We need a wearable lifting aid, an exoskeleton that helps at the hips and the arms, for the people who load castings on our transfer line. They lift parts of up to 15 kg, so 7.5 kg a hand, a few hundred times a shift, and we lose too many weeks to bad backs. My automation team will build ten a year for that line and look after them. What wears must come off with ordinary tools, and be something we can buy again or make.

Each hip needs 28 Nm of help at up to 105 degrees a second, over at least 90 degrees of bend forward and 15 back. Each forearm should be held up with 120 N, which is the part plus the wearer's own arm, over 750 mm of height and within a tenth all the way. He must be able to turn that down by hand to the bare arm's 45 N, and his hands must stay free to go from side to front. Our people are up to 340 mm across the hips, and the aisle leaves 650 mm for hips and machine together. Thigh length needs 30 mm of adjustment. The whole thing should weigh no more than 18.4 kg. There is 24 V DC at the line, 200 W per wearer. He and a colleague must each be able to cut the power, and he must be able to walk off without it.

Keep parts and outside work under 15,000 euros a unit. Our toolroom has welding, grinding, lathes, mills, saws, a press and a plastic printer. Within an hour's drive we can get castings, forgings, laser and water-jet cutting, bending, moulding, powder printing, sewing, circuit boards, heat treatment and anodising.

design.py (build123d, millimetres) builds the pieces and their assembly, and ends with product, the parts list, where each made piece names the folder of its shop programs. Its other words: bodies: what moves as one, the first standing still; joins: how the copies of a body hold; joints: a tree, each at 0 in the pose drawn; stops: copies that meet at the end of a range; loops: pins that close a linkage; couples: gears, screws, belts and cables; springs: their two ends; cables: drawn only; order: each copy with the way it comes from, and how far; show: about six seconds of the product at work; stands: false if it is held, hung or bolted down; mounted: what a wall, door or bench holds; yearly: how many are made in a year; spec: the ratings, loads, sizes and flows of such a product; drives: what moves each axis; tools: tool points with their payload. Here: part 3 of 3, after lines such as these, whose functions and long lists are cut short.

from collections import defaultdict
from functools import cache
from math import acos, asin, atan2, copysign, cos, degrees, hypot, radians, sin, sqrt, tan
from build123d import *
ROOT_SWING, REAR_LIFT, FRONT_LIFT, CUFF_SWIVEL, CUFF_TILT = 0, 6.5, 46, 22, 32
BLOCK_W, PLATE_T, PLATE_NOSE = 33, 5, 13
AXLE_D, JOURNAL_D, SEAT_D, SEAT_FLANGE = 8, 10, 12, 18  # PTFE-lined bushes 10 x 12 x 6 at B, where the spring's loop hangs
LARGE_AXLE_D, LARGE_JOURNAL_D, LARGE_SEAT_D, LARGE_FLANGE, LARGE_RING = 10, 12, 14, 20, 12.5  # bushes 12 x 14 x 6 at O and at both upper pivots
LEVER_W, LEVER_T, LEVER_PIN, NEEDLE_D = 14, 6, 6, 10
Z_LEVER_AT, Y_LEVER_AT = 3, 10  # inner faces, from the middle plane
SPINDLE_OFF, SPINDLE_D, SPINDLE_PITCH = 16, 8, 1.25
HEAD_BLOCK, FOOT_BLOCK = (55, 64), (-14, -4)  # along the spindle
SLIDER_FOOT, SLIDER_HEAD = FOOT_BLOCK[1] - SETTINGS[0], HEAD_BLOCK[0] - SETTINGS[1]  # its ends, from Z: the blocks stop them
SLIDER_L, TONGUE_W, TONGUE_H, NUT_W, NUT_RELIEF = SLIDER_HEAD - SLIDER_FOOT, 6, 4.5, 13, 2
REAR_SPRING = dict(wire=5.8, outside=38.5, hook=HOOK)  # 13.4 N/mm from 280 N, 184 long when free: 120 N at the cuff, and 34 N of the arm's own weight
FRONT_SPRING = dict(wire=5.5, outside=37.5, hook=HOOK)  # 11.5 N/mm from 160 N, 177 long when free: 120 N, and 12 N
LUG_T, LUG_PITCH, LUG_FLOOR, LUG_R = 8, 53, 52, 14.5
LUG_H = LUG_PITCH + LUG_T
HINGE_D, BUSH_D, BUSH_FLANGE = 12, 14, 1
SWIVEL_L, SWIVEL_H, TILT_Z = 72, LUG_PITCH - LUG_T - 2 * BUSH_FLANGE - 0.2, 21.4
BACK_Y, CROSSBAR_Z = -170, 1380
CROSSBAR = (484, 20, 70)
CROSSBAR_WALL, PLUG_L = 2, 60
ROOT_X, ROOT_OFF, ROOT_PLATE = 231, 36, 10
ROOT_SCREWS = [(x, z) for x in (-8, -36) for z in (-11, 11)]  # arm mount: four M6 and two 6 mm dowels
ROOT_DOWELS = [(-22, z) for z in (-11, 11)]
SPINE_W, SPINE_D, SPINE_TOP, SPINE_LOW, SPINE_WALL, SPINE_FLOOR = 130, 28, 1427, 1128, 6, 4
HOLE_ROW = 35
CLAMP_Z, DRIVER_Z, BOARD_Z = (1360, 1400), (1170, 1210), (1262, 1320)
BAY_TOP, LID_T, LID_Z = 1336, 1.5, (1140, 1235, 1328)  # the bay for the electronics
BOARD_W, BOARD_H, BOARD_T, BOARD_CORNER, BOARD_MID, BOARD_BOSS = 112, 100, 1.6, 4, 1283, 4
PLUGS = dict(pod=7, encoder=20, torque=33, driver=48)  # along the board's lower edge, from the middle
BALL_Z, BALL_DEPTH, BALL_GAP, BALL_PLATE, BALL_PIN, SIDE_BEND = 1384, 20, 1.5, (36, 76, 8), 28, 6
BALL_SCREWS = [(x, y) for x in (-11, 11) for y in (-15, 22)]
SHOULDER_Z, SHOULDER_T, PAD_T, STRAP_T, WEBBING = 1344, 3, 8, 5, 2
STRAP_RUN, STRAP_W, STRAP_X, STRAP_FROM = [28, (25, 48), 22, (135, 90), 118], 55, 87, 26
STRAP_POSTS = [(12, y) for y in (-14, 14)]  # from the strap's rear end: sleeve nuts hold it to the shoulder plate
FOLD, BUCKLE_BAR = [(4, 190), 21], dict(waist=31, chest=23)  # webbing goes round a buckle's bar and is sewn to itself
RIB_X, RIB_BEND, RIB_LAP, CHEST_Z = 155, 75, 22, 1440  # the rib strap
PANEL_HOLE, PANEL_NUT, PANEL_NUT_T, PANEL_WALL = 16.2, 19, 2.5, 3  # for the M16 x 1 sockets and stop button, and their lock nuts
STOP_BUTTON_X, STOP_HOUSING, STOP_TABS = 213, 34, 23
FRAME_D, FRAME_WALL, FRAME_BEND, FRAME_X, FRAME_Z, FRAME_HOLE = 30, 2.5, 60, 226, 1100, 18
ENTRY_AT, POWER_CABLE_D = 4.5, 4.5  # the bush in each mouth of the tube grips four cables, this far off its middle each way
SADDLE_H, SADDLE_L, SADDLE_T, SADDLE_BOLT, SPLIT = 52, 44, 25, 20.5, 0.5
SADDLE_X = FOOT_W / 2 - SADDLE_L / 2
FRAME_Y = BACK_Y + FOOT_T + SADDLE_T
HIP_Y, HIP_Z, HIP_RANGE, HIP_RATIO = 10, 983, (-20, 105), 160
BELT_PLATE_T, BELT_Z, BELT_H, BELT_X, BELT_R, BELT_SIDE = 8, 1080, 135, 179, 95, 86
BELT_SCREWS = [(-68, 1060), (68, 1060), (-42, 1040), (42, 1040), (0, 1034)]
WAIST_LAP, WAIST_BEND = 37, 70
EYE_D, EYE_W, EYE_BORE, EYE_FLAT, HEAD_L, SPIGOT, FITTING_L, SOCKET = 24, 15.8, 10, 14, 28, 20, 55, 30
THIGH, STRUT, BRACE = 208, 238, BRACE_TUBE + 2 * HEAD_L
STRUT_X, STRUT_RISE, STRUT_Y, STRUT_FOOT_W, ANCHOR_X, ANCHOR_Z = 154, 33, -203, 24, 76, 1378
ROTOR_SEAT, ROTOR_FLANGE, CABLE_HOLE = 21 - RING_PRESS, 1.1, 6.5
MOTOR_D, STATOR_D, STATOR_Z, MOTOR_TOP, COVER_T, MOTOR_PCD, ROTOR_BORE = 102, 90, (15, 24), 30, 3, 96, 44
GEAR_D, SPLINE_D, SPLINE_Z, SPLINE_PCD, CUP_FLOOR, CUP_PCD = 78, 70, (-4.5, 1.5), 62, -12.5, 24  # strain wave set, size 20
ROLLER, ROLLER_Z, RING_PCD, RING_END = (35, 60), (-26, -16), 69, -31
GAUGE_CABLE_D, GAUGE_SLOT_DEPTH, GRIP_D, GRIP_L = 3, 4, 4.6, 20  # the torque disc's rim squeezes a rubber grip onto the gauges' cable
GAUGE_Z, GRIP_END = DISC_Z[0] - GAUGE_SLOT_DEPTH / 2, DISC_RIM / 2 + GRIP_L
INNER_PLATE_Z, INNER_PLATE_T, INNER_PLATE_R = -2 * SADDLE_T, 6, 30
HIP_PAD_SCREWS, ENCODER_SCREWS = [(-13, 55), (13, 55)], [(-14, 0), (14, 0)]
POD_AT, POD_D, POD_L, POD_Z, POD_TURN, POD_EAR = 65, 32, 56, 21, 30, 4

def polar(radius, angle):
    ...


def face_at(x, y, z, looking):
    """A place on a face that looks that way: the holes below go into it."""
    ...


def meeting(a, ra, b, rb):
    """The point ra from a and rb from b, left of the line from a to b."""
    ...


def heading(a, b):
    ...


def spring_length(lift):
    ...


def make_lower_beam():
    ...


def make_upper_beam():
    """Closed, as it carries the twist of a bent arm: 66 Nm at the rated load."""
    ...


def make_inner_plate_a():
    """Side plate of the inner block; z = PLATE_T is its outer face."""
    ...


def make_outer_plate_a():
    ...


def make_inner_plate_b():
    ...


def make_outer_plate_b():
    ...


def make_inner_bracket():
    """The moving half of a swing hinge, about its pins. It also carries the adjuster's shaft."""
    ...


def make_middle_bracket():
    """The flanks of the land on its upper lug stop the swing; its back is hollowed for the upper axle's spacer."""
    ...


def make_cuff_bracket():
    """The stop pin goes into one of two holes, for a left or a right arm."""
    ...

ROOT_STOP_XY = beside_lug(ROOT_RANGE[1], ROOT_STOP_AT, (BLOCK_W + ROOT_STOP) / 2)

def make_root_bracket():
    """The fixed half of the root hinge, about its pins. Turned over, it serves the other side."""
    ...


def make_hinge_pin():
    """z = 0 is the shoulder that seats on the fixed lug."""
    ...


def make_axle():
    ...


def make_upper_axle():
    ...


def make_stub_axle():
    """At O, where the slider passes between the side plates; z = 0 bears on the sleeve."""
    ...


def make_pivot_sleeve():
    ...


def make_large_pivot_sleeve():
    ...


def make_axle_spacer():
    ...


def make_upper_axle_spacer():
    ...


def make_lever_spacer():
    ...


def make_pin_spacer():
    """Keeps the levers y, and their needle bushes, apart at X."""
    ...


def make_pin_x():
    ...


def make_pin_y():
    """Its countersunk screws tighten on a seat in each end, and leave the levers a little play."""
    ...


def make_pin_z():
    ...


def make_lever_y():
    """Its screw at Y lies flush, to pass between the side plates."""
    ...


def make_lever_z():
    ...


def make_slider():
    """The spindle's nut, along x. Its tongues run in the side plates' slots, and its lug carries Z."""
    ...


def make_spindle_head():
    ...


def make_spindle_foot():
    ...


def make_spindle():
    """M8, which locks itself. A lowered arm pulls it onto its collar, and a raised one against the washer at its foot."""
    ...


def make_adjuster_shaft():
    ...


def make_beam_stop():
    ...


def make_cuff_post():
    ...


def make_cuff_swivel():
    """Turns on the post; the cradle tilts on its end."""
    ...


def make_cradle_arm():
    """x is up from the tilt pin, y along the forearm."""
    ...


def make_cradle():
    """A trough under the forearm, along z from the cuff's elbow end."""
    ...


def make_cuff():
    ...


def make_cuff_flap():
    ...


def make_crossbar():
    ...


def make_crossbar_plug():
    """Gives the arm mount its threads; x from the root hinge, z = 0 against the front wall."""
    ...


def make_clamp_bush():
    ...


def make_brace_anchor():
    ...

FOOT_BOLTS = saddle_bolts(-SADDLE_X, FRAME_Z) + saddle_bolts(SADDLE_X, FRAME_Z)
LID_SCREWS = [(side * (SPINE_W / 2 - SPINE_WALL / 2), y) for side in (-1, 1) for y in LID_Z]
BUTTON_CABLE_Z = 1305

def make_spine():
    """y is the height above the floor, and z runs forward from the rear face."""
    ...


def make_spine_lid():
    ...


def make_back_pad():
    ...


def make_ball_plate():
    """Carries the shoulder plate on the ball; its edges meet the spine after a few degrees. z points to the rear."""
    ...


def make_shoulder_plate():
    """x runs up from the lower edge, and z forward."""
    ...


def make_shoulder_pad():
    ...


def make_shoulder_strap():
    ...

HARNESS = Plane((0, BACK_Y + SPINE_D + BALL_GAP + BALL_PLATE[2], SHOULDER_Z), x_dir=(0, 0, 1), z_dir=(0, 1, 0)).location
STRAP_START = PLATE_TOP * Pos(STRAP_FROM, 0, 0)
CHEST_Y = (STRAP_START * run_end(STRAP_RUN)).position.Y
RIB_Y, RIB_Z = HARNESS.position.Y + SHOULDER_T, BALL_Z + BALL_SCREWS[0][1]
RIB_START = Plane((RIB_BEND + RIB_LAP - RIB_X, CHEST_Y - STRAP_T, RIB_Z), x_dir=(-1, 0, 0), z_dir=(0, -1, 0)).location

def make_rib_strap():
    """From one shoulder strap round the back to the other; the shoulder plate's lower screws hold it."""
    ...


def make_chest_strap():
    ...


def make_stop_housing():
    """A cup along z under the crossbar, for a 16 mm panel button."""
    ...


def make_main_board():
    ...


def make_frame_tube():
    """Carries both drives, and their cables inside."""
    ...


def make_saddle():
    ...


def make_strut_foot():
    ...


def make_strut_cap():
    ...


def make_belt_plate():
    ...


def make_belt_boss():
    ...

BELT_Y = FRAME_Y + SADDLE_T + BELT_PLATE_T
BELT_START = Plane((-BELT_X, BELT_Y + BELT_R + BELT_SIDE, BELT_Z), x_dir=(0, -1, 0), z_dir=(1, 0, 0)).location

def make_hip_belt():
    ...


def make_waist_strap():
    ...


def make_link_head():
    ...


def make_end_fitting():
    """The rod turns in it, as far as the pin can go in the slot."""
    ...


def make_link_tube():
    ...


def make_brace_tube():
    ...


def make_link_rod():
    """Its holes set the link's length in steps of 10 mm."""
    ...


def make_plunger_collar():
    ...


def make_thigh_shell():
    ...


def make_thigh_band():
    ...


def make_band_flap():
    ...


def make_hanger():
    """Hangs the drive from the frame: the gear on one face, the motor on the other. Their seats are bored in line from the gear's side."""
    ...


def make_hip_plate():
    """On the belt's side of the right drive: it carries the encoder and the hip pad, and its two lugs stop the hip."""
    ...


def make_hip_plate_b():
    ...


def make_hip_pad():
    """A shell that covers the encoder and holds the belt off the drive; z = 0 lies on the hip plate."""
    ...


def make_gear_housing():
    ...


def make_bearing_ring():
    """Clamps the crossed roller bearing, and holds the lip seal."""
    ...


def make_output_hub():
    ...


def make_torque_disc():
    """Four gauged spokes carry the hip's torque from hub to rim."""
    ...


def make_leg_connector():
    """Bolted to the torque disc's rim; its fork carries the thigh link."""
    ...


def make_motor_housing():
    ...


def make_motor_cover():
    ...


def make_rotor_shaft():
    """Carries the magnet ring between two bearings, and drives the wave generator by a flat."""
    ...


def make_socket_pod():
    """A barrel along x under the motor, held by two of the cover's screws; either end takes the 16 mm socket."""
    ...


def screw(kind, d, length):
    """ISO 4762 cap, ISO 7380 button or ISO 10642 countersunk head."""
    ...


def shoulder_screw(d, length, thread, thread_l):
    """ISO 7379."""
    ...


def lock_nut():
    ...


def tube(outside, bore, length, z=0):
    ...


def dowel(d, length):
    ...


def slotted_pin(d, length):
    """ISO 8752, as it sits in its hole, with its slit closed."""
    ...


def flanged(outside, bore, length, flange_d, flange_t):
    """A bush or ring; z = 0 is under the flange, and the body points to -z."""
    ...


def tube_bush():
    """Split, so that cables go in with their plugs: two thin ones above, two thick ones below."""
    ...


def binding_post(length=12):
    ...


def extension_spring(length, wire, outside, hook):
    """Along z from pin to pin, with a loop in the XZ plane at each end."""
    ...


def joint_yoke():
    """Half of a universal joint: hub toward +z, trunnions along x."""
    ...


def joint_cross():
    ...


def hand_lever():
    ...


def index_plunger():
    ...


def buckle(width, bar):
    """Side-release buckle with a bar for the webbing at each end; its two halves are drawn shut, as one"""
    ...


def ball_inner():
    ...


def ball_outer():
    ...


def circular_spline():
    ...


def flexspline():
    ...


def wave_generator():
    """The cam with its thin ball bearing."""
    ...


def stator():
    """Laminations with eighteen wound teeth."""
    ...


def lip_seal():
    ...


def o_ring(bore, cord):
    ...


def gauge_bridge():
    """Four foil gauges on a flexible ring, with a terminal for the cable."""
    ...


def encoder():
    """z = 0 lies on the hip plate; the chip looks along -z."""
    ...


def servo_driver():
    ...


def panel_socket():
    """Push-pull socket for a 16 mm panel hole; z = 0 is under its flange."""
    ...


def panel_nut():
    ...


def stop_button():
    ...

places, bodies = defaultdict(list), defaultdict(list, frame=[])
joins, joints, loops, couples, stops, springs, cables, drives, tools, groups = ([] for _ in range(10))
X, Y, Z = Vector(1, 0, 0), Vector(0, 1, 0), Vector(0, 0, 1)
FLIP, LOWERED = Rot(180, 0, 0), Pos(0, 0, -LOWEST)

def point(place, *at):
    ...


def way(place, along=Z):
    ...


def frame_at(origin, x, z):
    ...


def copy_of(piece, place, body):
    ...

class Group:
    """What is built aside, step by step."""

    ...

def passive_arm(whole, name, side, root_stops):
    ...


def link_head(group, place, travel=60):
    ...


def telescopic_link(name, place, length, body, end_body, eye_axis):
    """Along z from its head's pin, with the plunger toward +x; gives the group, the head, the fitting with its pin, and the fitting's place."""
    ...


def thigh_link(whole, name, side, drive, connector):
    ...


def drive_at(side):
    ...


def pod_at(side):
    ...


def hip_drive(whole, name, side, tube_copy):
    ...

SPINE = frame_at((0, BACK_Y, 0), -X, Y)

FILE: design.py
def spine_group():
    """The spine with its ball joint, shoulder plate and electronics."""
    group = Group("spine", "frame")
    spine = group.put("Spine", SPINE)
    ball = SPINE * Pos(0, BALL_Z, BALL_DEPTH)
    outer, _ = group.unit([("Ball joint outer ring", ball, "frame"), ("Ball joint ball", ball, "harness")], -Z, 35)
    joins.append([outer, spine, "press"])
    group.put("Dowel 6x20", SPINE * Pos(0, BALL_Z - BALL_PIN, SPINE_D - 12), travel=25, join=(spine, "press"))
    group.put("Spine grommet", SPINE * face_at(-SPINE_W / 2, BUTTON_CABLE_Z, 16, -X), travel=15, join=(spine, "press"))
    group.put("Servo driver", [SPINE * Pos(side * HOLE_ROW, sum(DRIVER_Z) / 2, SPINE_FLOOR) for side in (-1, 1)], travel=40)
    group.put("Screw M4x8 button", [SPINE * Pos(side * HOLE_ROW, y, SPINE_FLOOR + 4) for side in (-1, 1) for y in DRIVER_Z], travel=40)
    group.put("Main board", SPINE * Pos(0, BOARD_MID, SPINE_FLOOR + BOARD_BOSS), travel=40)
    group.put("Screw M3x6 button", [SPINE * Pos(side * HOLE_ROW, y, SPINE_FLOOR + BOARD_BOSS + BOARD_T) for side in (-1, 1) for y in BOARD_Z], travel=40)
    lid = group.put("Spine lid", SPINE * Pos(0, 0, SPINE_D), travel=20)
    group.put("Screw M3x8 button", [SPINE * Pos(*p, SPINE_D + LID_T) for p in LID_SCREWS], travel=20)
    group.put("Back pad", SPINE * Pos(0, 0, SPINE_D + LID_T), travel=20, join=(lid, "glue"))
    group.put("Ball plate", SPINE * Pos(0, BALL_Z, SPINE_D + BALL_GAP) * Rot(0, 180, 0), -Z, 25, "harness")
    group.put("Shoulder screw 10x12", ball * Pos(0, 0, -4.5) * FLIP, travel=50, body="harness")
    plate = group.put("Shoulder plate", HARNESS, travel=30, body="harness")
    group.put("Screw M5x10 button black", [HARNESS * Pos(BALL_Z - SHOULDER_Z + y, x, SHOULDER_T) for x, y in BALL_SCREWS if y > 0], travel=25, body="harness")
    pitch, twist = (degrees(BALL_GAP / (size / 2)) for size in (BALL_PLATE[1], BALL_PLATE[0]))
    joints.append({"name": "back", "type": "ball", "on": "frame", "moves": "harness", "at": point(ball), "axis": [0, 1, 0], "holds_by": "hand",
                   "range": {"tilt": [-round(twist, 1), round(twist, 1)], "lean": [-round(pitch, 1), round(pitch, 1)], "turn": [-SIDE_BEND, SIDE_BEND]}})
    return group, plate


def crossbar_group():
    group, root_stops, rear = Group("crossbar", "frame"), {}, BACK_Y - CROSSBAR[1]
    group.put("Crossbar", Pos(0, BACK_Y - CROSSBAR[1] / 2, CROSSBAR_Z))
    for side in (1, -1):
        group.put("Crossbar plug", frame_at((side * ROOT_X, BACK_Y - CROSSBAR_WALL, CROSSBAR_Z), side * X, Y), X, 80)
        bracket = group.put("Root bracket", Pos(side * ROOT_X, BACK_Y + ROOT_OFF, CROSSBAR_Z) * Rot(0, 90 - side * 90, 0) * Pos(0, 0, -LUG_H / 2), Y, 30)
        group.put("Dowel 6x24", [face_at(side * (ROOT_X + x), BACK_Y + ROOT_PLATE - 24, CROSSBAR_Z + z, Y) for x, z in ROOT_DOWELS], travel=80, join=(bracket, "press"))
        group.put("Screw M6x20 cap", [face_at(side * (ROOT_X + x), BACK_Y + ROOT_PLATE - 6, CROSSBAR_Z + z, Y) for x, z in ROOT_SCREWS], travel=80)
        x, y = ROOT_STOP_XY
        root_stops[side] = bracket, group.put("Dowel 8x60", Pos(side * (ROOT_X + x), BACK_Y + ROOT_OFF + y, CROSSBAR_Z - 30), side * Z, 70, join=(bracket, "press"))
    low = CROSSBAR_Z - CROSSBAR[2] / 2
    cup = frame_at((STOP_BUTTON_X, rear, low - STOP_HOUSING / 2 - 1), -X, Y)
    own = Group("stop button", "frame")
    own.put("Stop housing", cup)
    own.put("Panel nut", cup * frame_at((0, 0, 30 - PANEL_WALL), Y, -Z), X, 30)
    own.put("Stop button", cup * Pos(0, 0, 30), travel=30)
    group.take(own, way(cup, -Y), 30)
    group.put("Screw M4x12 button", [face_at(STOP_BUTTON_X + x, BACK_Y - CROSSBAR[1] / 2, low - 4, -Z) for x in (-STOP_TABS, STOP_TABS)], travel=50)
    return group, root_stops


def side_strut(whole, name, side, tube_copy):
    foot, anchor = (STRUT_X, FRAME_Z + STRUT_RISE), (ANCHOR_X, ANCHOR_Z)
    elbow = meeting(anchor, BRACE, foot, STRUT)

    def line(start, y):
        (u, v), (w, t) = polar(1, heading(start, elbow)), polar(1, heading(start, elbow) - 90)
        return frame_at((side * start[0], y, start[1]), (side * w, 0, t), (side * u, 0, v))

    def behind(p, y):
        return face_at(side * p[0], y, p[1], -Y)

    whole.put("Strut foot", frame_at((side * STRUT_X, FRAME_Y, FRAME_Z), -Y, -X), X, 40, join=(tube_copy, "clamp"))
    cap = frame_at((side * STRUT_X, FRAME_Y, FRAME_Z), Y, X)
    whole.put("Strut cap", cap, X, 40, join=(tube_copy, "clamp"))
    whole.put("Screw M5x25 cap", [cap * face_at(15, y, 0, X) for y in (-SADDLE_BOLT, SADDLE_BOLT)], travel=40)
    whole.put("Brace anchor", behind(anchor, BACK_Y - CROSSBAR[1]), travel=30)
    group = telescopic_link(f"{name} strut", line(foot, STRUT_Y), STRUT, "frame", "frame", Y)[0]
    brace, place = Group(f"{name} brace", "frame"), line(anchor, STRUT_Y - EYE_W)
    brace.put("Brace tube", place * Pos(0, 0, HEAD_L))
    link_head(brace, place)
    link_head(brace, place * Pos(0, 0, BRACE) * Rot(0, 180, 0))
    group.take(brace, [0, -1, 0], 40)
    group.put("Screw M8x40 button", behind(elbow, STRUT_Y + EYE_W / 2) * FLIP, travel=50)
    group.put("Lock nut M8 black", behind(elbow, STRUT_Y - 1.5 * EYE_W), travel=20)
    whole.take(group, [0, -1, 0], 40)
    whole.put("Screw M8x30 button", behind(foot, STRUT_Y - EYE_W / 2), travel=40)
    whole.put("Screw M8x70 cap", behind(anchor, STRUT_Y - 1.5 * EYE_W), travel=80)
    whole.put("Lock nut M8", behind(anchor, BACK_Y) * FLIP, travel=20)


def buckled(whole, name, body, centre, starts, sewn_to):
    """A buckle with its two straps, which are sewn on at their other ends."""
    group = Group(f"{name.lower()} straps", body)
    buckle_copy = group.put(f"{name} buckle", frame_at(centre, X, Y))
    for start, cloth in zip(starts, sewn_to):
        copy = copy_of(f"{name} strap", start, body)
        group.step([copy], in_place="threaded")
        joins.extend([[copy, buckle_copy, "sew"], [copy, cloth, "sew"]])  # the webbing goes round the buckle's bar and is sewn to itself there
    whole.take(group, [0, 1, 0], 80)


def textiles(whole, shoulder_plate):
    belt = whole.put("Hip belt", BELT_START, -X, 220)
    for x, z in BELT_SCREWS:
        whole.put("Binding post", face_at(x, BELT_Y + STRAP_T, z, Y), travel=25)
        back = face_at(x, BELT_Y - BELT_PLATE_T, z, -Y)
        whole.put("Belt washer" if x else "Belt boss", back, travel=20)
        whole.put("Screw M4x12 button" if x else "Screw M4x20 button", back * Pos(0, 0, 1.2 if x else 7.2), travel=30)
    whole.put("Shoulder pad", HARNESS * Pos(0, 0, SHOULDER_T), travel=40, body="harness", join=(shoulder_plate, "glue"))
    rib = whole.put("Rib strap", RIB_START, -Z, 60, "harness")
    held = [face_at(x, RIB_Y + WEBBING, RIB_Z, Y) for x, y in BALL_SCREWS if y < 0]
    whole.put("Belt washer", held, travel=20, body="harness")
    whole.put("Screw M5x12 button", [place * Pos(0, 0, 1.2) for place in held], travel=25, body="harness")
    straps, belt_end, sides, bar = [], BELT_START.position.Y, (1, -1), FOLD[0][0]
    for side in sides:
        inside = [face_at(side * (BELT_X - STRAP_T), HIP_Y + y, HIP_Z + z, -side * X) for y, z in HIP_PAD_SCREWS]
        whole.put("Belt washer", inside, travel=20)
        whole.put("Screw M4x30 button", [place * Pos(0, 0, 1.2) for place in inside], travel=50)
        strap_at = STRAP_START * Pos(0, side * STRAP_X, 0)
        straps.append(whole.put("Shoulder strap", strap_at, Y * side, 120, "harness"))
        whole.put("Short binding post", [strap_at * Pos(*p, STRAP_T) for p in STRAP_POSTS], travel=25, body="harness")
        behind = [strap_at * Pos(*p, -SHOULDER_T) * FLIP for p in STRAP_POSTS]
        whole.put("Belt washer", behind, travel=20, body="harness")
        whole.put("Screw M4x8 button", [place * Pos(0, 0, 1.2) for place in behind], travel=30, body="harness")
        joins.append([rib, straps[-1], "sew"])
    starts = [frame_at((side * (BELT_X + WEBBING), belt_end - WAIST_LAP, BELT_Z), Y, -side * X) for side in sides]
    buckled(whole, "Waist", "frame", (0, belt_end + WAIST_BEND - bar, BELT_Z), starts, [belt] * 2)
    starts = [frame_at((side * (STRAP_X + STRAP_W / 2), CHEST_Y, CHEST_Z), -side * X, Y) for side in sides]
    buckled(whole, "Chest", "harness", (0, CHEST_Y + bar, CHEST_Z), starts, straps)


def exoskeleton():
    """All screws without a lock nut are set with threadlocker; those in the saddles and the hip drives are of class 10.9 or 12.9."""
    whole = Group("exoskeleton", "frame")
    spine, shoulder_plate = spine_group()
    whole.take(spine)
    saddles = lambda half: whole.put("Saddle", [frame_at((side * SADDLE_X, FRAME_Y, FRAME_Z), half * Y, X) for side in (-1, 1)], half * X, 60)
    clamps = saddles(-1)
    own = Group("frame tube", "frame")
    tube_copy = own.put("Frame tube", Pos(0, FRAME_Y, FRAME_Z))
    own.put("Frame grommet", Pos(0, FRAME_Y, FRAME_Z + FRAME_D / 2), travel=15, join=(tube_copy, "press"))
    whole.take(own, [0, 1, 0], 60)
    joins.extend([saddle, tube_copy, "clamp"] for saddle in clamps + saddles(1))
    whole.put("Belt plate", frame_at((0, FRAME_Y + SADDLE_T, 0), -X, Y), travel=40)
    whole.put("Screw M5x65 countersunk", [SPINE * face_at(*p, 0, -Z) for p in FOOT_BOLTS], travel=80)
    crossbar, root_stops = crossbar_group()
    whole.take(crossbar, [0, -1, 0], 80)
    bushes = [face_at(side * HOLE_ROW, BACK_Y - CROSSBAR[1], z, -Y) for side in (-1, 1) for z in CLAMP_Z]
    whole.put("Clamp bush", bushes, travel=30)
    whole.put("Screw M6x35 button", [place * Pos(0, 0, 5) for place in bushes], travel=50)
    sides = (("right", 1), ("left", -1))
    for name, side in sides:
        side_strut(whole, name, side, tube_copy)
    connectors = [hip_drive(whole, name, side, tube_copy) for name, side in sides]
    textiles(whole, shoulder_plate)
    for (name, side), connector in zip(sides, connectors):
        thigh_link(whole, name, side, drive_at(side), connector)
        passive_arm(whole, name, side, root_stops[side])
    return groups + whole.steps

# ================================================================ cables
def rounded(d, corners):
    """A cable's way along a line of corners (body, point) or (body, point, bend radius), each rounded."""
    through = []
    for k, (body, at, *radius) in enumerate(corners):
        p = Vector(at)
        before, after = (p - Vector(corners[k - 1][1])).normalized(), (Vector(corners[(k + 1) % len(corners)][1]) - p).normalized()
        if k in (0, len(corners) - 1):
            spots = [(p, before if k else after)]
        else:
            reach = (radius[0] if radius else 3.3 * d) * tan(acos(min(before.dot(after), 1)) / 2)
            spots = [(p - before * reach, before), (p + after * reach, after)]
        through += [[body, point(Pos(q)), [round(v, 4) for v in t]] for q, t in spots]
    return through


def cable(d, *runs, finish="black rubber"):
    """From one run of corners to the next it hangs in a free loop."""
    cables.append({"d": d, "finish": finish, "through": [spot for corners in runs for spot in rounded(d, corners)]})


def wiring():
    board_edge, plug_y = BOARD_MID - BOARD_H / 2 + 2, BACK_Y + SPINE_FLOOR + BOARD_BOSS + BOARD_T + 2.5
    driver_y, driver_mid = BACK_Y + SPINE_FLOOR + 9, sum(DRIVER_Z) / 2
    for name, side in (("right", 1), ("left", -1)):
        d = drive_at(side)
        on = lambda *points: [("frame", (side * p[0], *p[1:3]), *p[3:]) for p in points]
        local = lambda x, y, z, body="frame": (body, (d * Pos(side * x, y, z)).position)

        def in_tube(out, up, x, loop):
            """From a loop in front of the tube's mouth, through its bush, round its bend, and up through the hole in its middle."""
            hole = FRAME_X + copysign(ENTRY_AT, out), FRAME_Z + (ENTRY_AT if up > -ENTRY_AT else -ENTRY_AT)
            return on((hole[0], loop, hole[1]), (hole[0], HIP_Y, hole[1]), (FRAME_X + out, HIP_Y - 40, FRAME_Z + up), (FRAME_X + out, FRAME_Y - out, FRAME_Z + up, FRAME_BEND + out), (x, FRAME_Y - out, FRAME_Z + up), (x, FRAME_Y - out, FRAME_Z + 24))

        def to_plug(x, y, plug):
            return on((x, y, 1146), (x, y, 1190), (plug, y, 1212), (plug, plug_y, 1226), (plug, plug_y, board_edge))

        cable(POWER_CABLE_D, [local(*polar(42.2, 60), 12.6), local(*polar(72, 60), 12.6), local(66, 84, -4), *in_tube(2.6, -5, 2.6, HIP_Y + 66), *on((21.5, driver_y, 1152), (21.5, driver_y, driver_mid - 25.5))])
        pod = lambda x: ("frame", (pod_at(side) * Pos(side * x, -POD_AT, POD_Z)).position)
        cable(POWER_CABLE_D, [pod(18 - POD_L / 2), pod(POD_L / 2 + 20), local(58, -50, 14), local(78, 20, -8), local(78, 80, -24), *in_tube(-2.6, -5, 2.6, HIP_Y + 78), *to_plug(2.6, -152, PLUGS["pod"])])
        pad = INNER_PLATE_Z - INNER_PLATE_T - 5
        cable(3, [local(0, 10, pad), local(0, 92, pad), local(46, 96, pad + 3), *in_tube(-1.8, -0.5, 6.3, HIP_Y + 52), *to_plug(6.3, -147, PLUGS["encoder"])])
        # The gauges' cable, of a highly flexible kind, crosses the hip in a free loop from the grip on the leg connector to the tube's bush.
        cable(GAUGE_CABLE_D, [local(x, 0, GAUGE_Z, f"{name} hip") for x in (20.5, GRIP_END)], [*in_tube(1.8, -0.5, 6.3, HIP_Y + 85), *to_plug(10, -149, PLUGS["torque"])])
        cable(4, on((PLUGS["driver"], driver_y, driver_mid + 25.5), (PLUGS["driver"], plug_y, board_edge)))
    button, out = (STOP_BUTTON_X, BACK_Y - CROSSBAR[1] + 10, CROSSBAR_Z - CROSSBAR[2] / 2 - STOP_HOUSING / 2 - 1), BACK_Y + 16
    cable(3, [("frame", p) for p in (button, (172, *button[1:]), (150, out - 8, 1350), (100, out, 1350), (82, out, BUTTON_CABLE_Z), (SPINE_W / 2 - 8, out, BUTTON_CABLE_Z), (BOARD_W / 2 - 4, out - 3, BUTTON_CABLE_Z))])


order = exoskeleton()
wiring()


def copies(name, piece):
    return [place * piece for place in places[name]]


if __name__ == "__main__":
    assembly = Compound(children=[
        *copies("Lower beam", make_lower_beam()),  # Lower beam
        *copies("Upper beam", make_upper_beam()),  # Upper beam
        *copies("Inner plate A", make_inner_plate_a()),  # Inner plate A
        *copies("Outer plate A", make_outer_plate_a()),  # Outer plate A
        *copies("Inner plate B", make_inner_plate_b()),  # Inner plate B
        *copies("Outer plate B", make_outer_plate_b()),  # Outer plate B
        *copies("Inner bracket", make_inner_bracket()),  # Inner bracket
        *copies("Middle bracket", make_middle_bracket()),  # Middle bracket
        *copies("Cuff bracket", make_cuff_bracket()),  # Cuff bracket
        *copies("Root bracket", make_root_bracket()),  # Root bracket
        *copies("Hinge pin", make_hinge_pin()),  # Hinge pin
        *copies("Axle", make_axle()),  # Axle
        *copies("Stub axle", make_stub_axle()),  # Stub axle
        *copies("Axle spacer", make_axle_spacer()),  # Axle spacer
        *copies("Lever spacer", make_lever_spacer()),  # Lever spacer
        *copies("Pin spacer", make_pin_spacer()),  # Pin spacer
        *copies("Pin X", make_pin_x()),  # Pin X
        *copies("Pin Y", make_pin_y()),  # Pin Y
        *copies("Pin Z", make_pin_z()),  # Pin Z
        *copies("Lever y", make_lever_y()),  # Lever y
        *copies("Lever z", make_lever_z()),  # Lever z
        *copies("Slider", make_slider()),  # Slider
        *copies("Spindle head", make_spindle_head()),  # Spindle head
        *copies("Spindle foot", make_spindle_foot()),  # Spindle foot
        *copies("Spindle", make_spindle()),  # Spindle
        *copies("Adjuster shaft", make_adjuster_shaft()),  # Adjuster shaft
        *copies("Beam stop", make_beam_stop()),  # Beam stop
        *copies("Cuff post", make_cuff_post()),  # Cuff post
        *copies("Cuff swivel", make_cuff_swivel()),  # Cuff swivel
        *copies("Cradle arm", make_cradle_arm()),  # Cradle arm
        *copies("Cradle", make_cradle()),  # Cradle
        *copies("Cuff", make_cuff()),  # Cuff
        *copies("Cuff flap", make_cuff_flap()),  # Cuff flap
        *copies("Crossbar", make_crossbar()),  # Crossbar
        *copies("Crossbar plug", make_crossbar_plug()),  # Crossbar plug
        *copies("Clamp bush", make_clamp_bush()),  # Clamp bush
        *copies("Brace anchor", make_brace_anchor()),  # Brace anchor
        *copies("Spine", make_spine()),  # Spine
        *copies("Spine lid", make_spine_lid()),  # Spine lid
        *copies("Back pad", make_back_pad()),  # Back pad
        *copies("Ball plate", make_ball_plate()),  # Ball plate
        *copies("Shoulder plate", make_shoulder_plate()),  # Shoulder plate
        *copies("Shoulder pad", make_shoulder_pad()),  # Shoulder pad
        *copies("Shoulder strap", make_shoulder_strap()),  # Shoulder strap
        *copies("Rib strap", make_rib_strap()),  # Rib strap
        *copies("Chest strap", make_chest_strap()),  # Chest strap
        *copies("Stop housing", make_stop_housing()),  # Stop housing
        *copies("Main board", make_main_board()),  # Main board
        *copies("Frame tube", make_frame_tube()),  # Frame tube
        *copies("Saddle", make_saddle()),  # Saddle
        *copies("Strut foot", make_strut_foot()),  # Strut foot
        *copies("Strut cap", make_strut_cap()),  # Strut cap
        *copies("Belt plate", make_belt_plate()),  # Belt plate
        *copies("Belt boss", make_belt_boss()),  # Belt boss
        *copies("Hip belt", make_hip_belt()),  # Hip belt
        *copies("Waist strap", make_waist_strap()),  # Waist strap
        *copies("Link head", make_link_head()),  # Link head
        *copies("End fitting", make_end_fitting()),  # End fitting
        *copies("Link tube", make_link_tube()),  # Link tube
        *copies("Brace tube", make_brace_tube()),  # Brace tube
        *copies("Link rod", make_link_rod()),  # Link rod
        *copies("Plunger collar", make_plunger_collar()),  # Plunger collar
        *copies("Thigh shell", make_thigh_shell()),  # Thigh shell
        *copies("Thigh band", make_thigh_band()),  # Thigh band
        *copies("Band flap", make_band_flap()),  # Band flap
        *copies("Hanger", make_hanger()),  # Hanger
        *copies("Hip plate", make_hip_plate()),  # Hip plate
        *copies("Hip pad", make_hip_pad()),  # Hip pad
        *copies("Gear housing", make_gear_housing()),  # Gear housing
        *copies("Bearing ring", make_bearing_ring()),  # Bearing ring
        *copies("Output hub", make_output_hub()),  # Output hub
        *copies("Torque disc", make_torque_disc()),  # Torque disc
        *copies("Leg connector", make_leg_connector()),  # Leg connector
        *copies("Motor housing", make_motor_housing()),  # Motor housing
        *copies("Motor cover", make_motor_cover()),  # Motor cover
        *copies("Rotor shaft", make_rotor_shaft()),  # Rotor shaft
        *copies("Socket pod", make_socket_pod()),  # Socket pod
        *copies("Upper axle", make_upper_axle()),  # Upper axle
        *copies("Upper axle spacer", make_upper_axle_spacer()),  # Upper axle spacer
        *copies("Pivot sleeve", make_pivot_sleeve()),  # Pivot sleeve
        *copies("Large pivot sleeve", make_large_pivot_sleeve()),  # Large pivot sleeve
        *copies("Hip plate B", make_hip_plate_b()),  # Hip plate B
        *copies("Pivot bush", flanged(SEAT_D, JOURNAL_D, PLATE_T, SEAT_FLANGE, BUSH_FLANGE)),  # Pivot bush
        *copies("Large pivot bush", flanged(LARGE_SEAT_D, LARGE_JOURNAL_D, PLATE_T, LARGE_FLANGE, BUSH_FLANGE)),  # Large pivot bush
        *copies("Needle bush", tube(NEEDLE_D, LEVER_PIN + 0.04, LEVER_T)),  # Needle bush
        *copies("Hinge bush", flanged(BUSH_D, HINGE_D, LUG_T, 20, BUSH_FLANGE)),  # Hinge bush
        *copies("Spindle bush", flanged(10, SPINDLE_D, 8.5, 15, BUSH_FLANGE)),  # Spindle bush
        *copies("Link bush", tube(EYE_BORE, 8.04, 15)),  # Link bush
        *copies("Rear spring", extension_spring(spring_length(REAR_LIFT), **REAR_SPRING)),  # Rear spring
        *copies("Front spring", extension_spring(spring_length(FRONT_LIFT), **FRONT_SPRING)),  # Front spring
        *copies("Joint yoke", joint_yoke()),  # Joint yoke
        *copies("Joint cross", joint_cross()),  # Joint cross
        *copies("Hand lever", hand_lever()),  # Hand lever
        *copies("Lever shim", tube(12, 6.1, Y_LEVER_AT - Z_LEVER_AT - LEVER_T)),  # Lever shim
        *copies("Axle washer", tube(15, 5.3, 1.2)),  # Axle washer
        *copies("Belt washer", tube(15, 5.3, 1.2)),  # Belt washer
        *copies("Wide washer M3", tube(9, 3.2, 0.8)),  # Wide washer M3
        *copies("Lock nut M8", lock_nut()),  # Lock nut M8
        *copies("Lock nut M8 black", lock_nut()),  # Lock nut M8 black
        *copies("Index plunger", index_plunger()),  # Index plunger
        *copies("Insert M6", tube(7, 6, 12, -12)),  # Insert M6
        *copies("Shoulder screw 8x16", shoulder_screw(8, 16, 6, 11)),  # Shoulder screw 8x16
        *copies("Shoulder screw 10x12", shoulder_screw(10, 12, 8, 13)),  # Shoulder screw 10x12
        *copies("Binding post", binding_post()),  # Binding post
        *copies("Short binding post", binding_post(6)),  # Short binding post
        *copies("Waist buckle", buckle(50, BUCKLE_BAR["waist"])),  # Waist buckle
        *copies("Chest buckle", buckle(25, BUCKLE_BAR["chest"])),  # Chest buckle
        *copies("Ball joint outer ring", ball_outer()),  # Ball joint outer ring
        *copies("Ball joint ball", ball_inner()),  # Ball joint ball
        *copies("Roller bearing outer ring", tube(ROLLER[1], 47.5, ROLLER_Z[1] - ROLLER_Z[0])),  # Roller bearing outer ring
        *copies("Roller bearing inner ring", tube(46.5, ROLLER[0], ROLLER_Z[1] - ROLLER_Z[0])),  # Roller bearing inner ring
        *copies("Rotor bearing outer ring", tube(21, 15.3, 5)),  # Rotor bearing outer ring
        *copies("Rotor bearing inner ring", tube(14.9, 12, 5)),  # Rotor bearing inner ring
        *copies("Input bearing outer ring", flanged(21, 15.3, 5 - ROTOR_FLANGE, 23, ROTOR_FLANGE)),  # Input bearing outer ring
        *copies("Input bearing inner ring", tube(14.9, 12, 5)),  # Input bearing inner ring
        *copies("Circular spline", circular_spline()),  # Circular spline
        *copies("Flexspline", flexspline()),  # Flexspline
        *copies("Wave generator", wave_generator()),  # Wave generator
        *copies("Motor stator", stator()),  # Motor stator
        *copies("Motor rotor", tube(55, ROTOR_BORE, 10)),  # Motor rotor
        *copies("Lip seal", lip_seal()),  # Lip seal
        *copies("O-ring", o_ring(SPLINE_D, 1.5)),  # O-ring
        *copies("Gauge bridge", gauge_bridge()),  # Gauge bridge
        *copies("Encoder", encoder()),  # Encoder
        *copies("Encoder magnet", tube(6, 0, 3)),  # Encoder magnet
        *copies("Servo driver", servo_driver()),  # Servo driver
        *copies("Switch socket", panel_socket()),  # Switch socket
        *copies("Supply socket", panel_socket()),  # Supply socket
        *copies("Panel nut", panel_nut()),  # Panel nut
        *copies("Grommet", flanged(16.4, 4.6, 6, 20, 1.5)),  # Grommet
        *copies("Motor grommet", flanged(CABLE_HOLE + 0.3, 4.6, 5, 9, 1.2)),  # Motor grommet
        *copies("Spine grommet", flanged(5.3, 3.1, SPINE_WALL, 8, 1.2)),  # Spine grommet
        *copies("Frame grommet", flanged(FRAME_HOLE + 0.3, 16.4, 6, 21, 1.5)),  # Frame grommet
        *copies("Tube bush", tube_bush()),  # Tube bush
        *copies("Cable grip", tube(GRIP_D, GAUGE_CABLE_D, GRIP_L)),  # Cable grip
        *copies("Stop button", stop_button()),  # Stop button
        *copies("Dowel 6x20", dowel(6, 20)),  # Dowel 6x20
        *copies("Dowel 6x24", dowel(6, 24)),  # Dowel 6x24
        *copies("Dowel 8x32", dowel(8, 32)),  # Dowel 8x32
        *copies("Dowel 8x60", dowel(8, 60)),  # Dowel 8x60
        *copies("Screw M3x6 button", screw("ISO7380", 3, 6)),  # Screw M3x6 button
        *copies("Screw M3x8 button", screw("ISO7380", 3, 8)),  # Screw M3x8 button
        *copies("Screw M3x10 countersunk", screw("ISO10642", 3, 10)),  # Screw M3x10 countersunk
        *copies("Screw M3x16 cap", screw("ISO4762", 3, 16)),  # Screw M3x16 cap
        *copies("Screw M3x30 button", screw("ISO7380", 3, 30)),  # Screw M3x30 button
        *copies("Screw M3x35 button", screw("ISO7380", 3, 35)),  # Screw M3x35 button
        *copies("Screw M4x6 button", screw("ISO7380", 4, 6)),  # Screw M4x6 button
        *copies("Screw M4x8 button", screw("ISO7380", 4, 8)),  # Screw M4x8 button
        *copies("Screw M4x8 countersunk", screw("ISO10642", 4, 8)),  # Screw M4x8 countersunk
        *copies("Screw M4x12 button", screw("ISO7380", 4, 12)),  # Screw M4x12 button
        *copies("Screw M4x12 countersunk", screw("ISO10642", 4, 12)),  # Screw M4x12 countersunk
        *copies("Screw M4x16 countersunk", screw("ISO10642", 4, 16)),  # Screw M4x16 countersunk
        *copies("Screw M4x20 button", screw("ISO7380", 4, 20)),  # Screw M4x20 button
        *copies("Screw M4x25 cap", screw("ISO4762", 4, 25)),  # Screw M4x25 cap
        *copies("Screw M4x30 button", screw("ISO7380", 4, 30)),  # Screw M4x30 button
        *copies("Screw M5x10 button black", screw("ISO7380", 5, 10)),  # Screw M5x10 button black
        *copies("Screw M5x12 button", screw("ISO7380", 5, 12)),  # Screw M5x12 button
        *copies("Screw M5x25 cap", screw("ISO4762", 5, 25)),  # Screw M5x25 cap
        *copies("Screw M5x60 cap", screw("ISO4762", 5, 60)),  # Screw M5x60 cap
        *copies("Screw M5x65 countersunk", screw("ISO10642", 5, 65)),  # Screw M5x65 countersunk
        *copies("Screw M6x16 button", screw("ISO7380", 6, 16)),  # Screw M6x16 button
        *copies("Screw M6x16 countersunk", screw("ISO10642", 6, 16)),  # Screw M6x16 countersunk
        *copies("Screw M6x20 cap", screw("ISO4762", 6, 20)),  # Screw M6x20 cap
        *copies("Screw M6x35 button", screw("ISO7380", 6, 35)),  # Screw M6x35 button
        *copies("Screw M8x30 button", screw("ISO7380", 8, 30)),  # Screw M8x30 button
        *copies("Screw M8x40 button", screw("ISO7380", 8, 40)),  # Screw M8x40 button
        *copies("Screw M8x70 cap", screw("ISO4762", 8, 70)),  # Screw M8x70 cap
        *copies("Slotted pin 2x12", slotted_pin(2, 12)),  # Slotted pin 2x12
        *copies("Slotted pin 4x16", slotted_pin(4, 16)),  # Slotted pin 4x16
        *copies("Slotted pin 4x20", slotted_pin(4, 20)),  # Slotted pin 4x20
    ])

AL, SHEET_AL, HARD_AL, ALLOY, STAINLESS = "aluminium 6061-T6", "aluminium 5052-H32", "aluminium 7075-T6", "alloy steel 42CrMo4", "stainless steel 303"
BLACK, RED, BRIGHT = "#1d1e21 anodised aluminium", "#b01e2d anodised aluminium", "aluminium"
STEEL, BLACKED, NYLON, CLOTH = "stainless steel", "blackened steel", "#1a1a1a plastic", "#141414 fabric"


def made(name, material, finish, **words):
    return {name: {"folder": name.lower().replace(" ", "_"), "material": material, "finish": finish, **words}}


def bought(name, finish, **words):
    return {"bought": name, "finish": finish, **words}


def thread(d, pitch, start, end, male=True):
    return {"male": male, "d": d, "pitch": pitch, "from": list(start), "to": list(end)}


def pose(seconds, right, left=None):
    axes = ("hip", "thigh spread", "root swing", "middle swing", "rear lift", "front lift", "swivel", "cuff tilt")
    return {"move": {f"{side} {axis}": angle for side, angles in (("right", right), ("left", left or right)) for axis, angle in zip(axes, angles)}, "seconds": seconds}


product = {
    "name": "Lifting exoskeleton",
    "yearly": 10,
    "pieces": {
        **made("Lower beam", AL, BLACK),
        **made("Upper beam", AL, BLACK),
        **made("Inner plate A", AL, BLACK),
        **made("Outer plate A", AL, BLACK),
        **made("Inner plate B", AL, BLACK),
        **made("Outer plate B", AL, BLACK),
        **made("Inner bracket", AL, BLACK),
        **made("Middle bracket", AL, BLACK),
        **made("Cuff bracket", AL, BLACK),
        **made("Root bracket", AL, BLACK),
        **made("Hinge pin", ALLOY, "zinc steel", threads=[thread(8, 1.25, (0, 0, -18.5), (0, 0, -6.5))]),
        **made("Axle", ALLOY, "blackened steel"),
        **made("Stub axle", HARD_AL, BLACK),
        **made("Axle spacer", AL, BRIGHT),
        **made("Lever spacer", AL, BRIGHT),
        **made("Pin spacer", AL, BRIGHT),
        **made("Pin X", "hardened shaft steel", "steel"),
        **made("Pin Y", "hardened shaft steel", "steel"),
        **made("Pin Z", "hardened shaft steel", "steel"),
        **made("Lever y", HARD_AL, RED),
        **made("Lever z", HARD_AL, RED),
        **made("Slider", "phosphor bronze", "bronze", threads=[thread(SPINDLE_D, SPINDLE_PITCH, (SLIDER_HEAD - NUT_RELIEF, 0, 0), (SLIDER_FOOT, 0, 0), False)]),
        **made("Spindle head", AL, BLACK),
        **made("Spindle foot", AL, BLACK),
        **made("Spindle", ALLOY, "blackened steel", threads=[thread(SPINDLE_D, SPINDLE_PITCH, (0, 0, FOOT_BLOCK[1]), (0, 0, HEAD_BLOCK[0]))]),
        **made("Adjuster shaft", ALLOY, "zinc steel"),
        **made("Beam stop", AL, BLACK),
        **made("Cuff post", STAINLESS, "stainless steel"),
        **made("Cuff swivel", AL, BRIGHT, threads=[thread(8, 1.25, (SWIVEL_L - 8, 0, TILT_Z), (SWIVEL_L - 20.5, 0, TILT_Z), False)]),
        **made("Cradle arm", AL, BLACK),
        **made("Cradle", "PA12", NYLON),
        **made("Cuff", "fabric", "#1450c8 fabric"),
        **made("Cuff flap", "fabric", "#1450c8 fabric"),
        **made("Crossbar", AL, BRIGHT),
        **made("Crossbar plug", AL, BRIGHT),
        **made("Clamp bush", AL, BLACK),
        **made("Brace anchor", AL, RED),
        **made("Spine", AL, BRIGHT),
        **made("Spine lid", SHEET_AL, BRIGHT),
        **made("Back pad", "foam", CLOTH),
        **made("Ball plate", AL, BRIGHT),
        **made("Shoulder plate", AL, "#e4e6e6 aluminium"),
        **made("Shoulder pad", "foam", CLOTH),
        **made("Shoulder strap", "fabric", CLOTH),
        **made("Rib strap", "fabric", CLOTH),
        **made("Chest strap", "fabric", CLOTH),
        **made("Stop housing", "PA12", NYLON),
        **made("Main board", "FR4", "green"),
        **made("Frame tube", AL, BLACK),
        **made("Saddle", AL, BLACK),
        **made("Strut foot", AL, BLACK),
        **made("Strut cap", AL, BLACK),
        **made("Belt plate", AL, BLACK),
        **made("Belt boss", AL, RED),
        **made("Hip belt", "fabric", CLOTH),
        **made("Waist strap", "fabric", CLOTH),
        **made("Link head", HARD_AL, RED),
        **made("End fitting", HARD_AL, RED),
        **made("Link tube", AL, BLACK),
        **made("Brace tube", AL, BLACK),
        **made("Link rod", HARD_AL, BRIGHT),
        **made("Plunger collar", AL, BLACK),
        **made("Thigh shell", "PA12", NYLON),
        **made("Thigh band", "fabric", "#161c58 fabric"),
        **made("Band flap", "fabric", "#161c58 fabric"),
        **made("Hanger", AL, BLACK),
        **made("Hip plate", AL, BLACK),
        **made("Hip pad", "PA12", NYLON),
        **made("Gear housing", AL, BRIGHT),
        **made("Bearing ring", AL, BRIGHT),
        **made("Output hub", HARD_AL, BRIGHT),
        **made("Torque disc", ALLOY, "steel"),
        **made("Leg connector", HARD_AL, RED),
        **made("Motor housing", AL, BLACK),
        **made("Motor cover", AL, BLACK),
        **made("Rotor shaft", ALLOY, "steel"),
        **made("Socket pod", "PA12", NYLON),
        **made("Upper axle", HARD_AL, BLACK),
        **made("Upper axle spacer", AL, BRIGHT),
        **made("Pivot sleeve", STAINLESS, "stainless steel"),
        **made("Large pivot sleeve", STAINLESS, "stainless steel"),
        **made("Hip plate B", AL, BLACK),
        "Pivot bush": bought("flanged plain bush 10x12x6, bronze with PTFE lining, 250 MPa static", "bronze", material="phosphor bronze", grams=2.6),
        "Large pivot bush": bought("flanged plain bush 12x14x6, bronze with PTFE lining, 250 MPa static", "bronze", material="phosphor bronze", grams=3),
        "Needle bush": bought("drawn cup needle bearing HK0606 6x10x6", STEEL, grams=1.6),
        "Hinge bush": bought("flanged plain bush 12x14x9, bronze with PTFE lining", "bronze", material="phosphor bronze", grams=4),
        "Spindle bush": bought("flanged plain bush 8x10x9.5, bronze with PTFE lining", "bronze", material="phosphor bronze", grams=3),
        "Link bush": bought("plain bush 8x10x15, bronze with PTFE lining", "bronze", material="phosphor bronze", grams=3),
        "Rear spring": bought("extension spring 5.8 x 38.5 of SiCr wire, shot-peened while stretched, 24 coils, reduced loops, free length 184 between pins, 13.4 N/mm, initial tension 280 N", "steel", material="spring steel", grams=540),
        "Front spring": bought("extension spring 5.5 x 37.5 of SiCr wire, shot-peened while stretched, 24 coils, reduced loops, free length 177 between pins, 11.5 N/mm, initial tension 160 N", "steel", material="spring steel", grams=475),
        "Joint yoke": bought("wide-angle universal joint 13 x 31, bores 6, to 55 degrees", STEEL, grams=7),
        "Joint cross": bought("wide-angle universal joint 13 x 31, bores 6, to 55 degrees", STEEL, grams=2),
        "Hand lever": bought("hand lever 50 with bore 6 and cross hole", "black plastic", material="PA6-GF30", grams=12),
        "Lever shim": bought("shim ring DIN 988 6x12x1", STEEL, grams=0.7),
        "Axle washer": bought("wide washer ISO 7093 M5", BLACKED, grams=1.5),
        "Belt washer": bought("wide washer ISO 7093 M5", STEEL, grams=1.5),
        "Wide washer M3": bought("wide washer ISO 7093 M3", STEEL, grams=0.4),
        "Lock nut M8": bought("ISO7040 M8", STEEL),
        "Lock nut M8 black": bought("ISO7040 M8", BLACKED),
        "Index plunger": bought("index plunger M8 x 0.75, pin 5, with knob", "black plastic", material="stainless steel 303", grams=12, threads=[thread(8, 0.75, (0, 0, 0), (0, 0, -6.8))]),
        "Insert M6": bought("INSERT M6x12", "brass"),
        "Shoulder screw 8x16": bought("shoulder screw ISO 7379 8x16 M6", BLACKED, grams=13, threads=[thread(6, 1, (0, 0, -16), (0, 0, -27))]),
        "Shoulder screw 10x12": bought("shoulder screw ISO 7379 10x12 M8", BLACKED, grams=22, threads=[thread(8, 1.25, (0, 0, -12), (0, 0, -25))]),
        "Binding post": bought("flat-head sleeve nut M4 x 12", STEEL, grams=3, threads=[thread(4, 0.7, (0, 0, -12), (0, 0, 1.5), False)]),
        "Short binding post": bought("flat-head sleeve nut M4 x 6", STEEL, grams=2, threads=[thread(4, 0.7, (0, 0, -6), (0, 0, 1.5), False)]),
        "Waist buckle": bought("side-release buckle for 50 mm webbing", "black plastic", material="acetal (POM)", grams=30),
        "Chest buckle": bought("side-release buckle for 25 mm webbing", "black plastic", material="acetal (POM)", grams=10),
        "Ball joint outer ring": bought("spherical plain bearing GE10 10x19x9", STEEL, grams=5),
        "Ball joint ball": bought("spherical plain bearing GE10 10x19x9", STEEL, grams=6),
        "Roller bearing outer ring": bought("crossed roller bearing CRBH 3510 UU, sealed, 35x60x10", STEEL, grams=75),
        "Roller bearing inner ring": bought("crossed roller bearing CRBH 3510 UU, sealed, 35x60x10", STEEL, grams=55),
        "Rotor bearing outer ring": bought("BEARING 6801", STEEL),
        "Rotor bearing inner ring": bought("BEARING 6801", STEEL),
        "Input bearing outer ring": bought("flanged ball bearing F6801-2RS 12x21x5, sealed", STEEL, grams=5),
        "Input bearing inner ring": bought("flanged ball bearing F6801-2RS 12x21x5, sealed", STEEL, grams=2),
        "Circular spline": bought("strain wave reducer set, flat, size 20, ratio 160", STEEL, grams=70),
        "Flexspline": bought("strain wave reducer set, flat, size 20, ratio 160", STEEL, grams=22),
        "Wave generator": bought("strain wave reducer set, flat, size 20, ratio 160", STEEL, grams=45),
        "Motor stator": bought("frameless flat brushless motor 90 mm, 24 V 90 W, 0.44 Nm, with Hall sensors", "copper", grams=330),
        "Motor rotor": bought("frameless flat brushless motor 90 mm, 24 V 90 W, 0.44 Nm, with Hall sensors", "dark grey steel", grams=65),
        "Lip seal": bought("shaft seal 40x50x4", "black rubber", material="rubber NBR", grams=4),
        "O-ring": bought("ORING 70x1.5", "black rubber", material="rubber NBR"),
        "Gauge bridge": bought("foil strain gauge full bridge 350 ohm 5 V", "#b8742a plastic", grams=1),
        "Encoder": bought("magnetic angle encoder 14 bit, 5 V, flange 20", "black plastic", grams=10),
        "Encoder magnet": bought("MAGNET 6x3", STEEL),
        "Servo driver": bought("servo driver for brushless motors 10 to 50 V, 5 A, 15 A peak", "#27304a plastic", grams=45),
        "Switch socket": bought("push-pull panel socket M16, 4 poles, 30 V 3 A, keyed against the supply plug", "chrome", material="brass C360", grams=22, threads=[thread(16, 1, (0, 0, 0), (0, 0, -7))]),
        "Supply socket": bought("push-pull panel socket M16, 4 poles, 30 V 20 A", "chrome", material="brass C360", grams=22, threads=[thread(16, 1, (0, 0, 0), (0, 0, -7))]),
        "Panel nut": bought("panel lock nut M16 x 1, 19 across flats", "chrome", material="brass C360", grams=2, threads=[thread(16, 1, (0, 0, 0), (0, 0, PANEL_NUT_T), False)]),
        "Grommet": bought("cable grommet 16 for 4.5 mm cable", "black rubber", material="rubber NBR", grams=2),
        "Motor grommet": bought("cable grommet 6.5 for 4.5 mm cable", "black rubber", material="rubber NBR", grams=0.3),
        "Spine grommet": bought("cable grommet 5 for 3 mm cable", "black rubber", material="rubber NBR", grams=0.2),
        "Frame grommet": bought("cable grommet 18, bore 16", "black rubber", material="rubber NBR", grams=1),
        "Tube bush": bought("split cable grommet 25 with strain relief, for two 4.5 mm and two 3 mm cables", "black rubber", material="rubber NBR", grams=6),
        "Cable grip": bought("rubber cable sleeve 3 x 4.6 x 20", "black rubber", material="rubber CR", grams=0.3),
        "Stop button": bought("emergency stop button M16, latching, 1 NC, 30 V 3 A", "#c81e1e plastic", grams=18, threads=[thread(16, 1, (0, 0, 0), (0, 0, -7))]),
        "Dowel 6x20": bought("hardened dowel pin ISO 8734 6x20", "steel", material="bearing steel 100Cr6"),
        "Dowel 6x24": bought("hardened dowel pin ISO 8734 6x24", "steel", material="bearing steel 100Cr6"),
        "Dowel 8x32": bought("hardened dowel pin ISO 8734 8x32", "steel", material="bearing steel 100Cr6"),
        "Dowel 8x60": bought("hardened dowel pin ISO 8734 8x60", "steel", material="bearing steel 100Cr6"),
        "Screw M3x6 button": bought("ISO7380 M3x6", STEEL),
        "Screw M3x8 button": bought("ISO7380 M3x8", STEEL),
        "Screw M3x10 countersunk": bought("ISO10642 M3x10", STEEL),
        "Screw M3x16 cap": bought("ISO4762 M3x16", BLACKED),
        "Screw M3x30 button": bought("ISO7380 M3x30", BLACKED),
        "Screw M3x35 button": bought("ISO7380 M3x35", BLACKED),
        "Screw M4x6 button": bought("ISO7380 M4x6", BLACKED),
        "Screw M4x8 button": bought("ISO7380 M4x8", BLACKED),
        "Screw M4x8 countersunk": bought("ISO10642 M4x8", STEEL),
        "Screw M4x12 button": bought("ISO7380 M4x12", STEEL),
        "Screw M4x12 countersunk": bought("ISO10642 M4x12", STEEL),
        "Screw M4x16 countersunk": bought("ISO10642 M4x16", STEEL),
        "Screw M4x20 button": bought("ISO7380 M4x20", STEEL),
        "Screw M4x25 cap": bought("ISO4762 M4x25", BLACKED),
        "Screw M4x30 button": bought("ISO7380 M4x30", STEEL),
        "Screw M5x10 button black": bought("ISO7380 M5x10", BLACKED),
        "Screw M5x12 button": bought("ISO7380 M5x12", STEEL),
        "Screw M5x25 cap": bought("ISO4762 M5x25", BLACKED),
        "Screw M5x60 cap": bought("ISO4762 M5x60", BLACKED),
        "Screw M5x65 countersunk": bought("ISO10642 M5x65", STEEL),
        "Screw M6x16 button": bought("ISO7380 M6x16", BLACKED),
        "Screw M6x16 countersunk": bought("ISO10642 M6x16", STEEL),
        "Screw M6x20 cap": bought("ISO4762 M6x20", BLACKED),
        "Screw M6x35 button": bought("ISO7380 M6x35", BLACKED),
        "Screw M8x30 button": bought("ISO7380 M8x30", BLACKED),
        "Screw M8x40 button": bought("ISO7380 M8x40", BLACKED),
        "Screw M8x70 cap": bought("ISO4762 M8x70", STEEL),
        "Slotted pin 2x12": bought("slotted pin ISO 8752 2x12, heavy", BLACKED, material="spring steel"),
        "Slotted pin 4x16": bought("slotted pin ISO 8752 4x16, heavy", BLACKED, material="spring steel"),
        "Slotted pin 4x20": bought("slotted pin ISO 8752 4x20, heavy", BLACKED, material="spring steel"),
    },
    "bodies": dict(bodies),
    "joins": joins,
    "joints": joints,
    "stops": stops,
    "loops": loops,
    "couples": couples,
    "springs": springs,
    "drives": drives,
    "tools": tools,
    # 24 V, 16 A peak: from a mains converter off the body, whose shunt regulator takes what the motors give back, through the right pod's socket and its cable to the main board (J1) and its 15 A fuse F1.
    # Control, 24 V: through the 1 A fuse F2, for the stop circuit and the 5 V converter.
    # Motor rail, 24 V: through relay K1, whose coil lies in series with the stop button (its cable, J9) and the enabling switch (left pod's socket and cable, J2).
    # 5 V, 1 A: from converter U1, for the computer, the inertial sensor, the bridge amplifiers, the gauges and the encoders.
    # Each hip motor with its Hall sensors: its own servo driver, by the motor cable; the driver takes power and its set point from J7 or J8.
    # Each encoder: its cable to J3 or J4. Each torque bridge: its cable to J5 or J6 and amplifier U3 or U4. There are no brakes or fans.
    "cables": cables,
    "order": order,
    "show": [
        pose(1.5, (0, 0, 45, -15, -30, -60, 25, -40)),
        pose(1.2, (65, 14, 45, -15, -48, -86, 25, -62)),
        pose(1.5, (0, 0, 45, -15, 0, -40, 25, -25)),
        pose(1, (30, 0, 32, -16, 0, -40, 47, -25), (-15, 0, 54, -5, 0, -40, 16, -25)),
        pose(1.3, (0,) * 8),
    ],
    "stands": False,
    "mounted": ["Belt plate-1"],  # nothing is bolted down: the wearer's hips carry this plate
    "spec": {
        "grams": 18400,
        "volts": 24,
        "watts": 200,
        "loads": [*[{"on": tool["on"], "newtons": 120, "at": tool["at"]} for tool in tools], *[{"joint": drive["joint"], "newton_metres": drive["rated"]} for drive in drives]],
    },
}
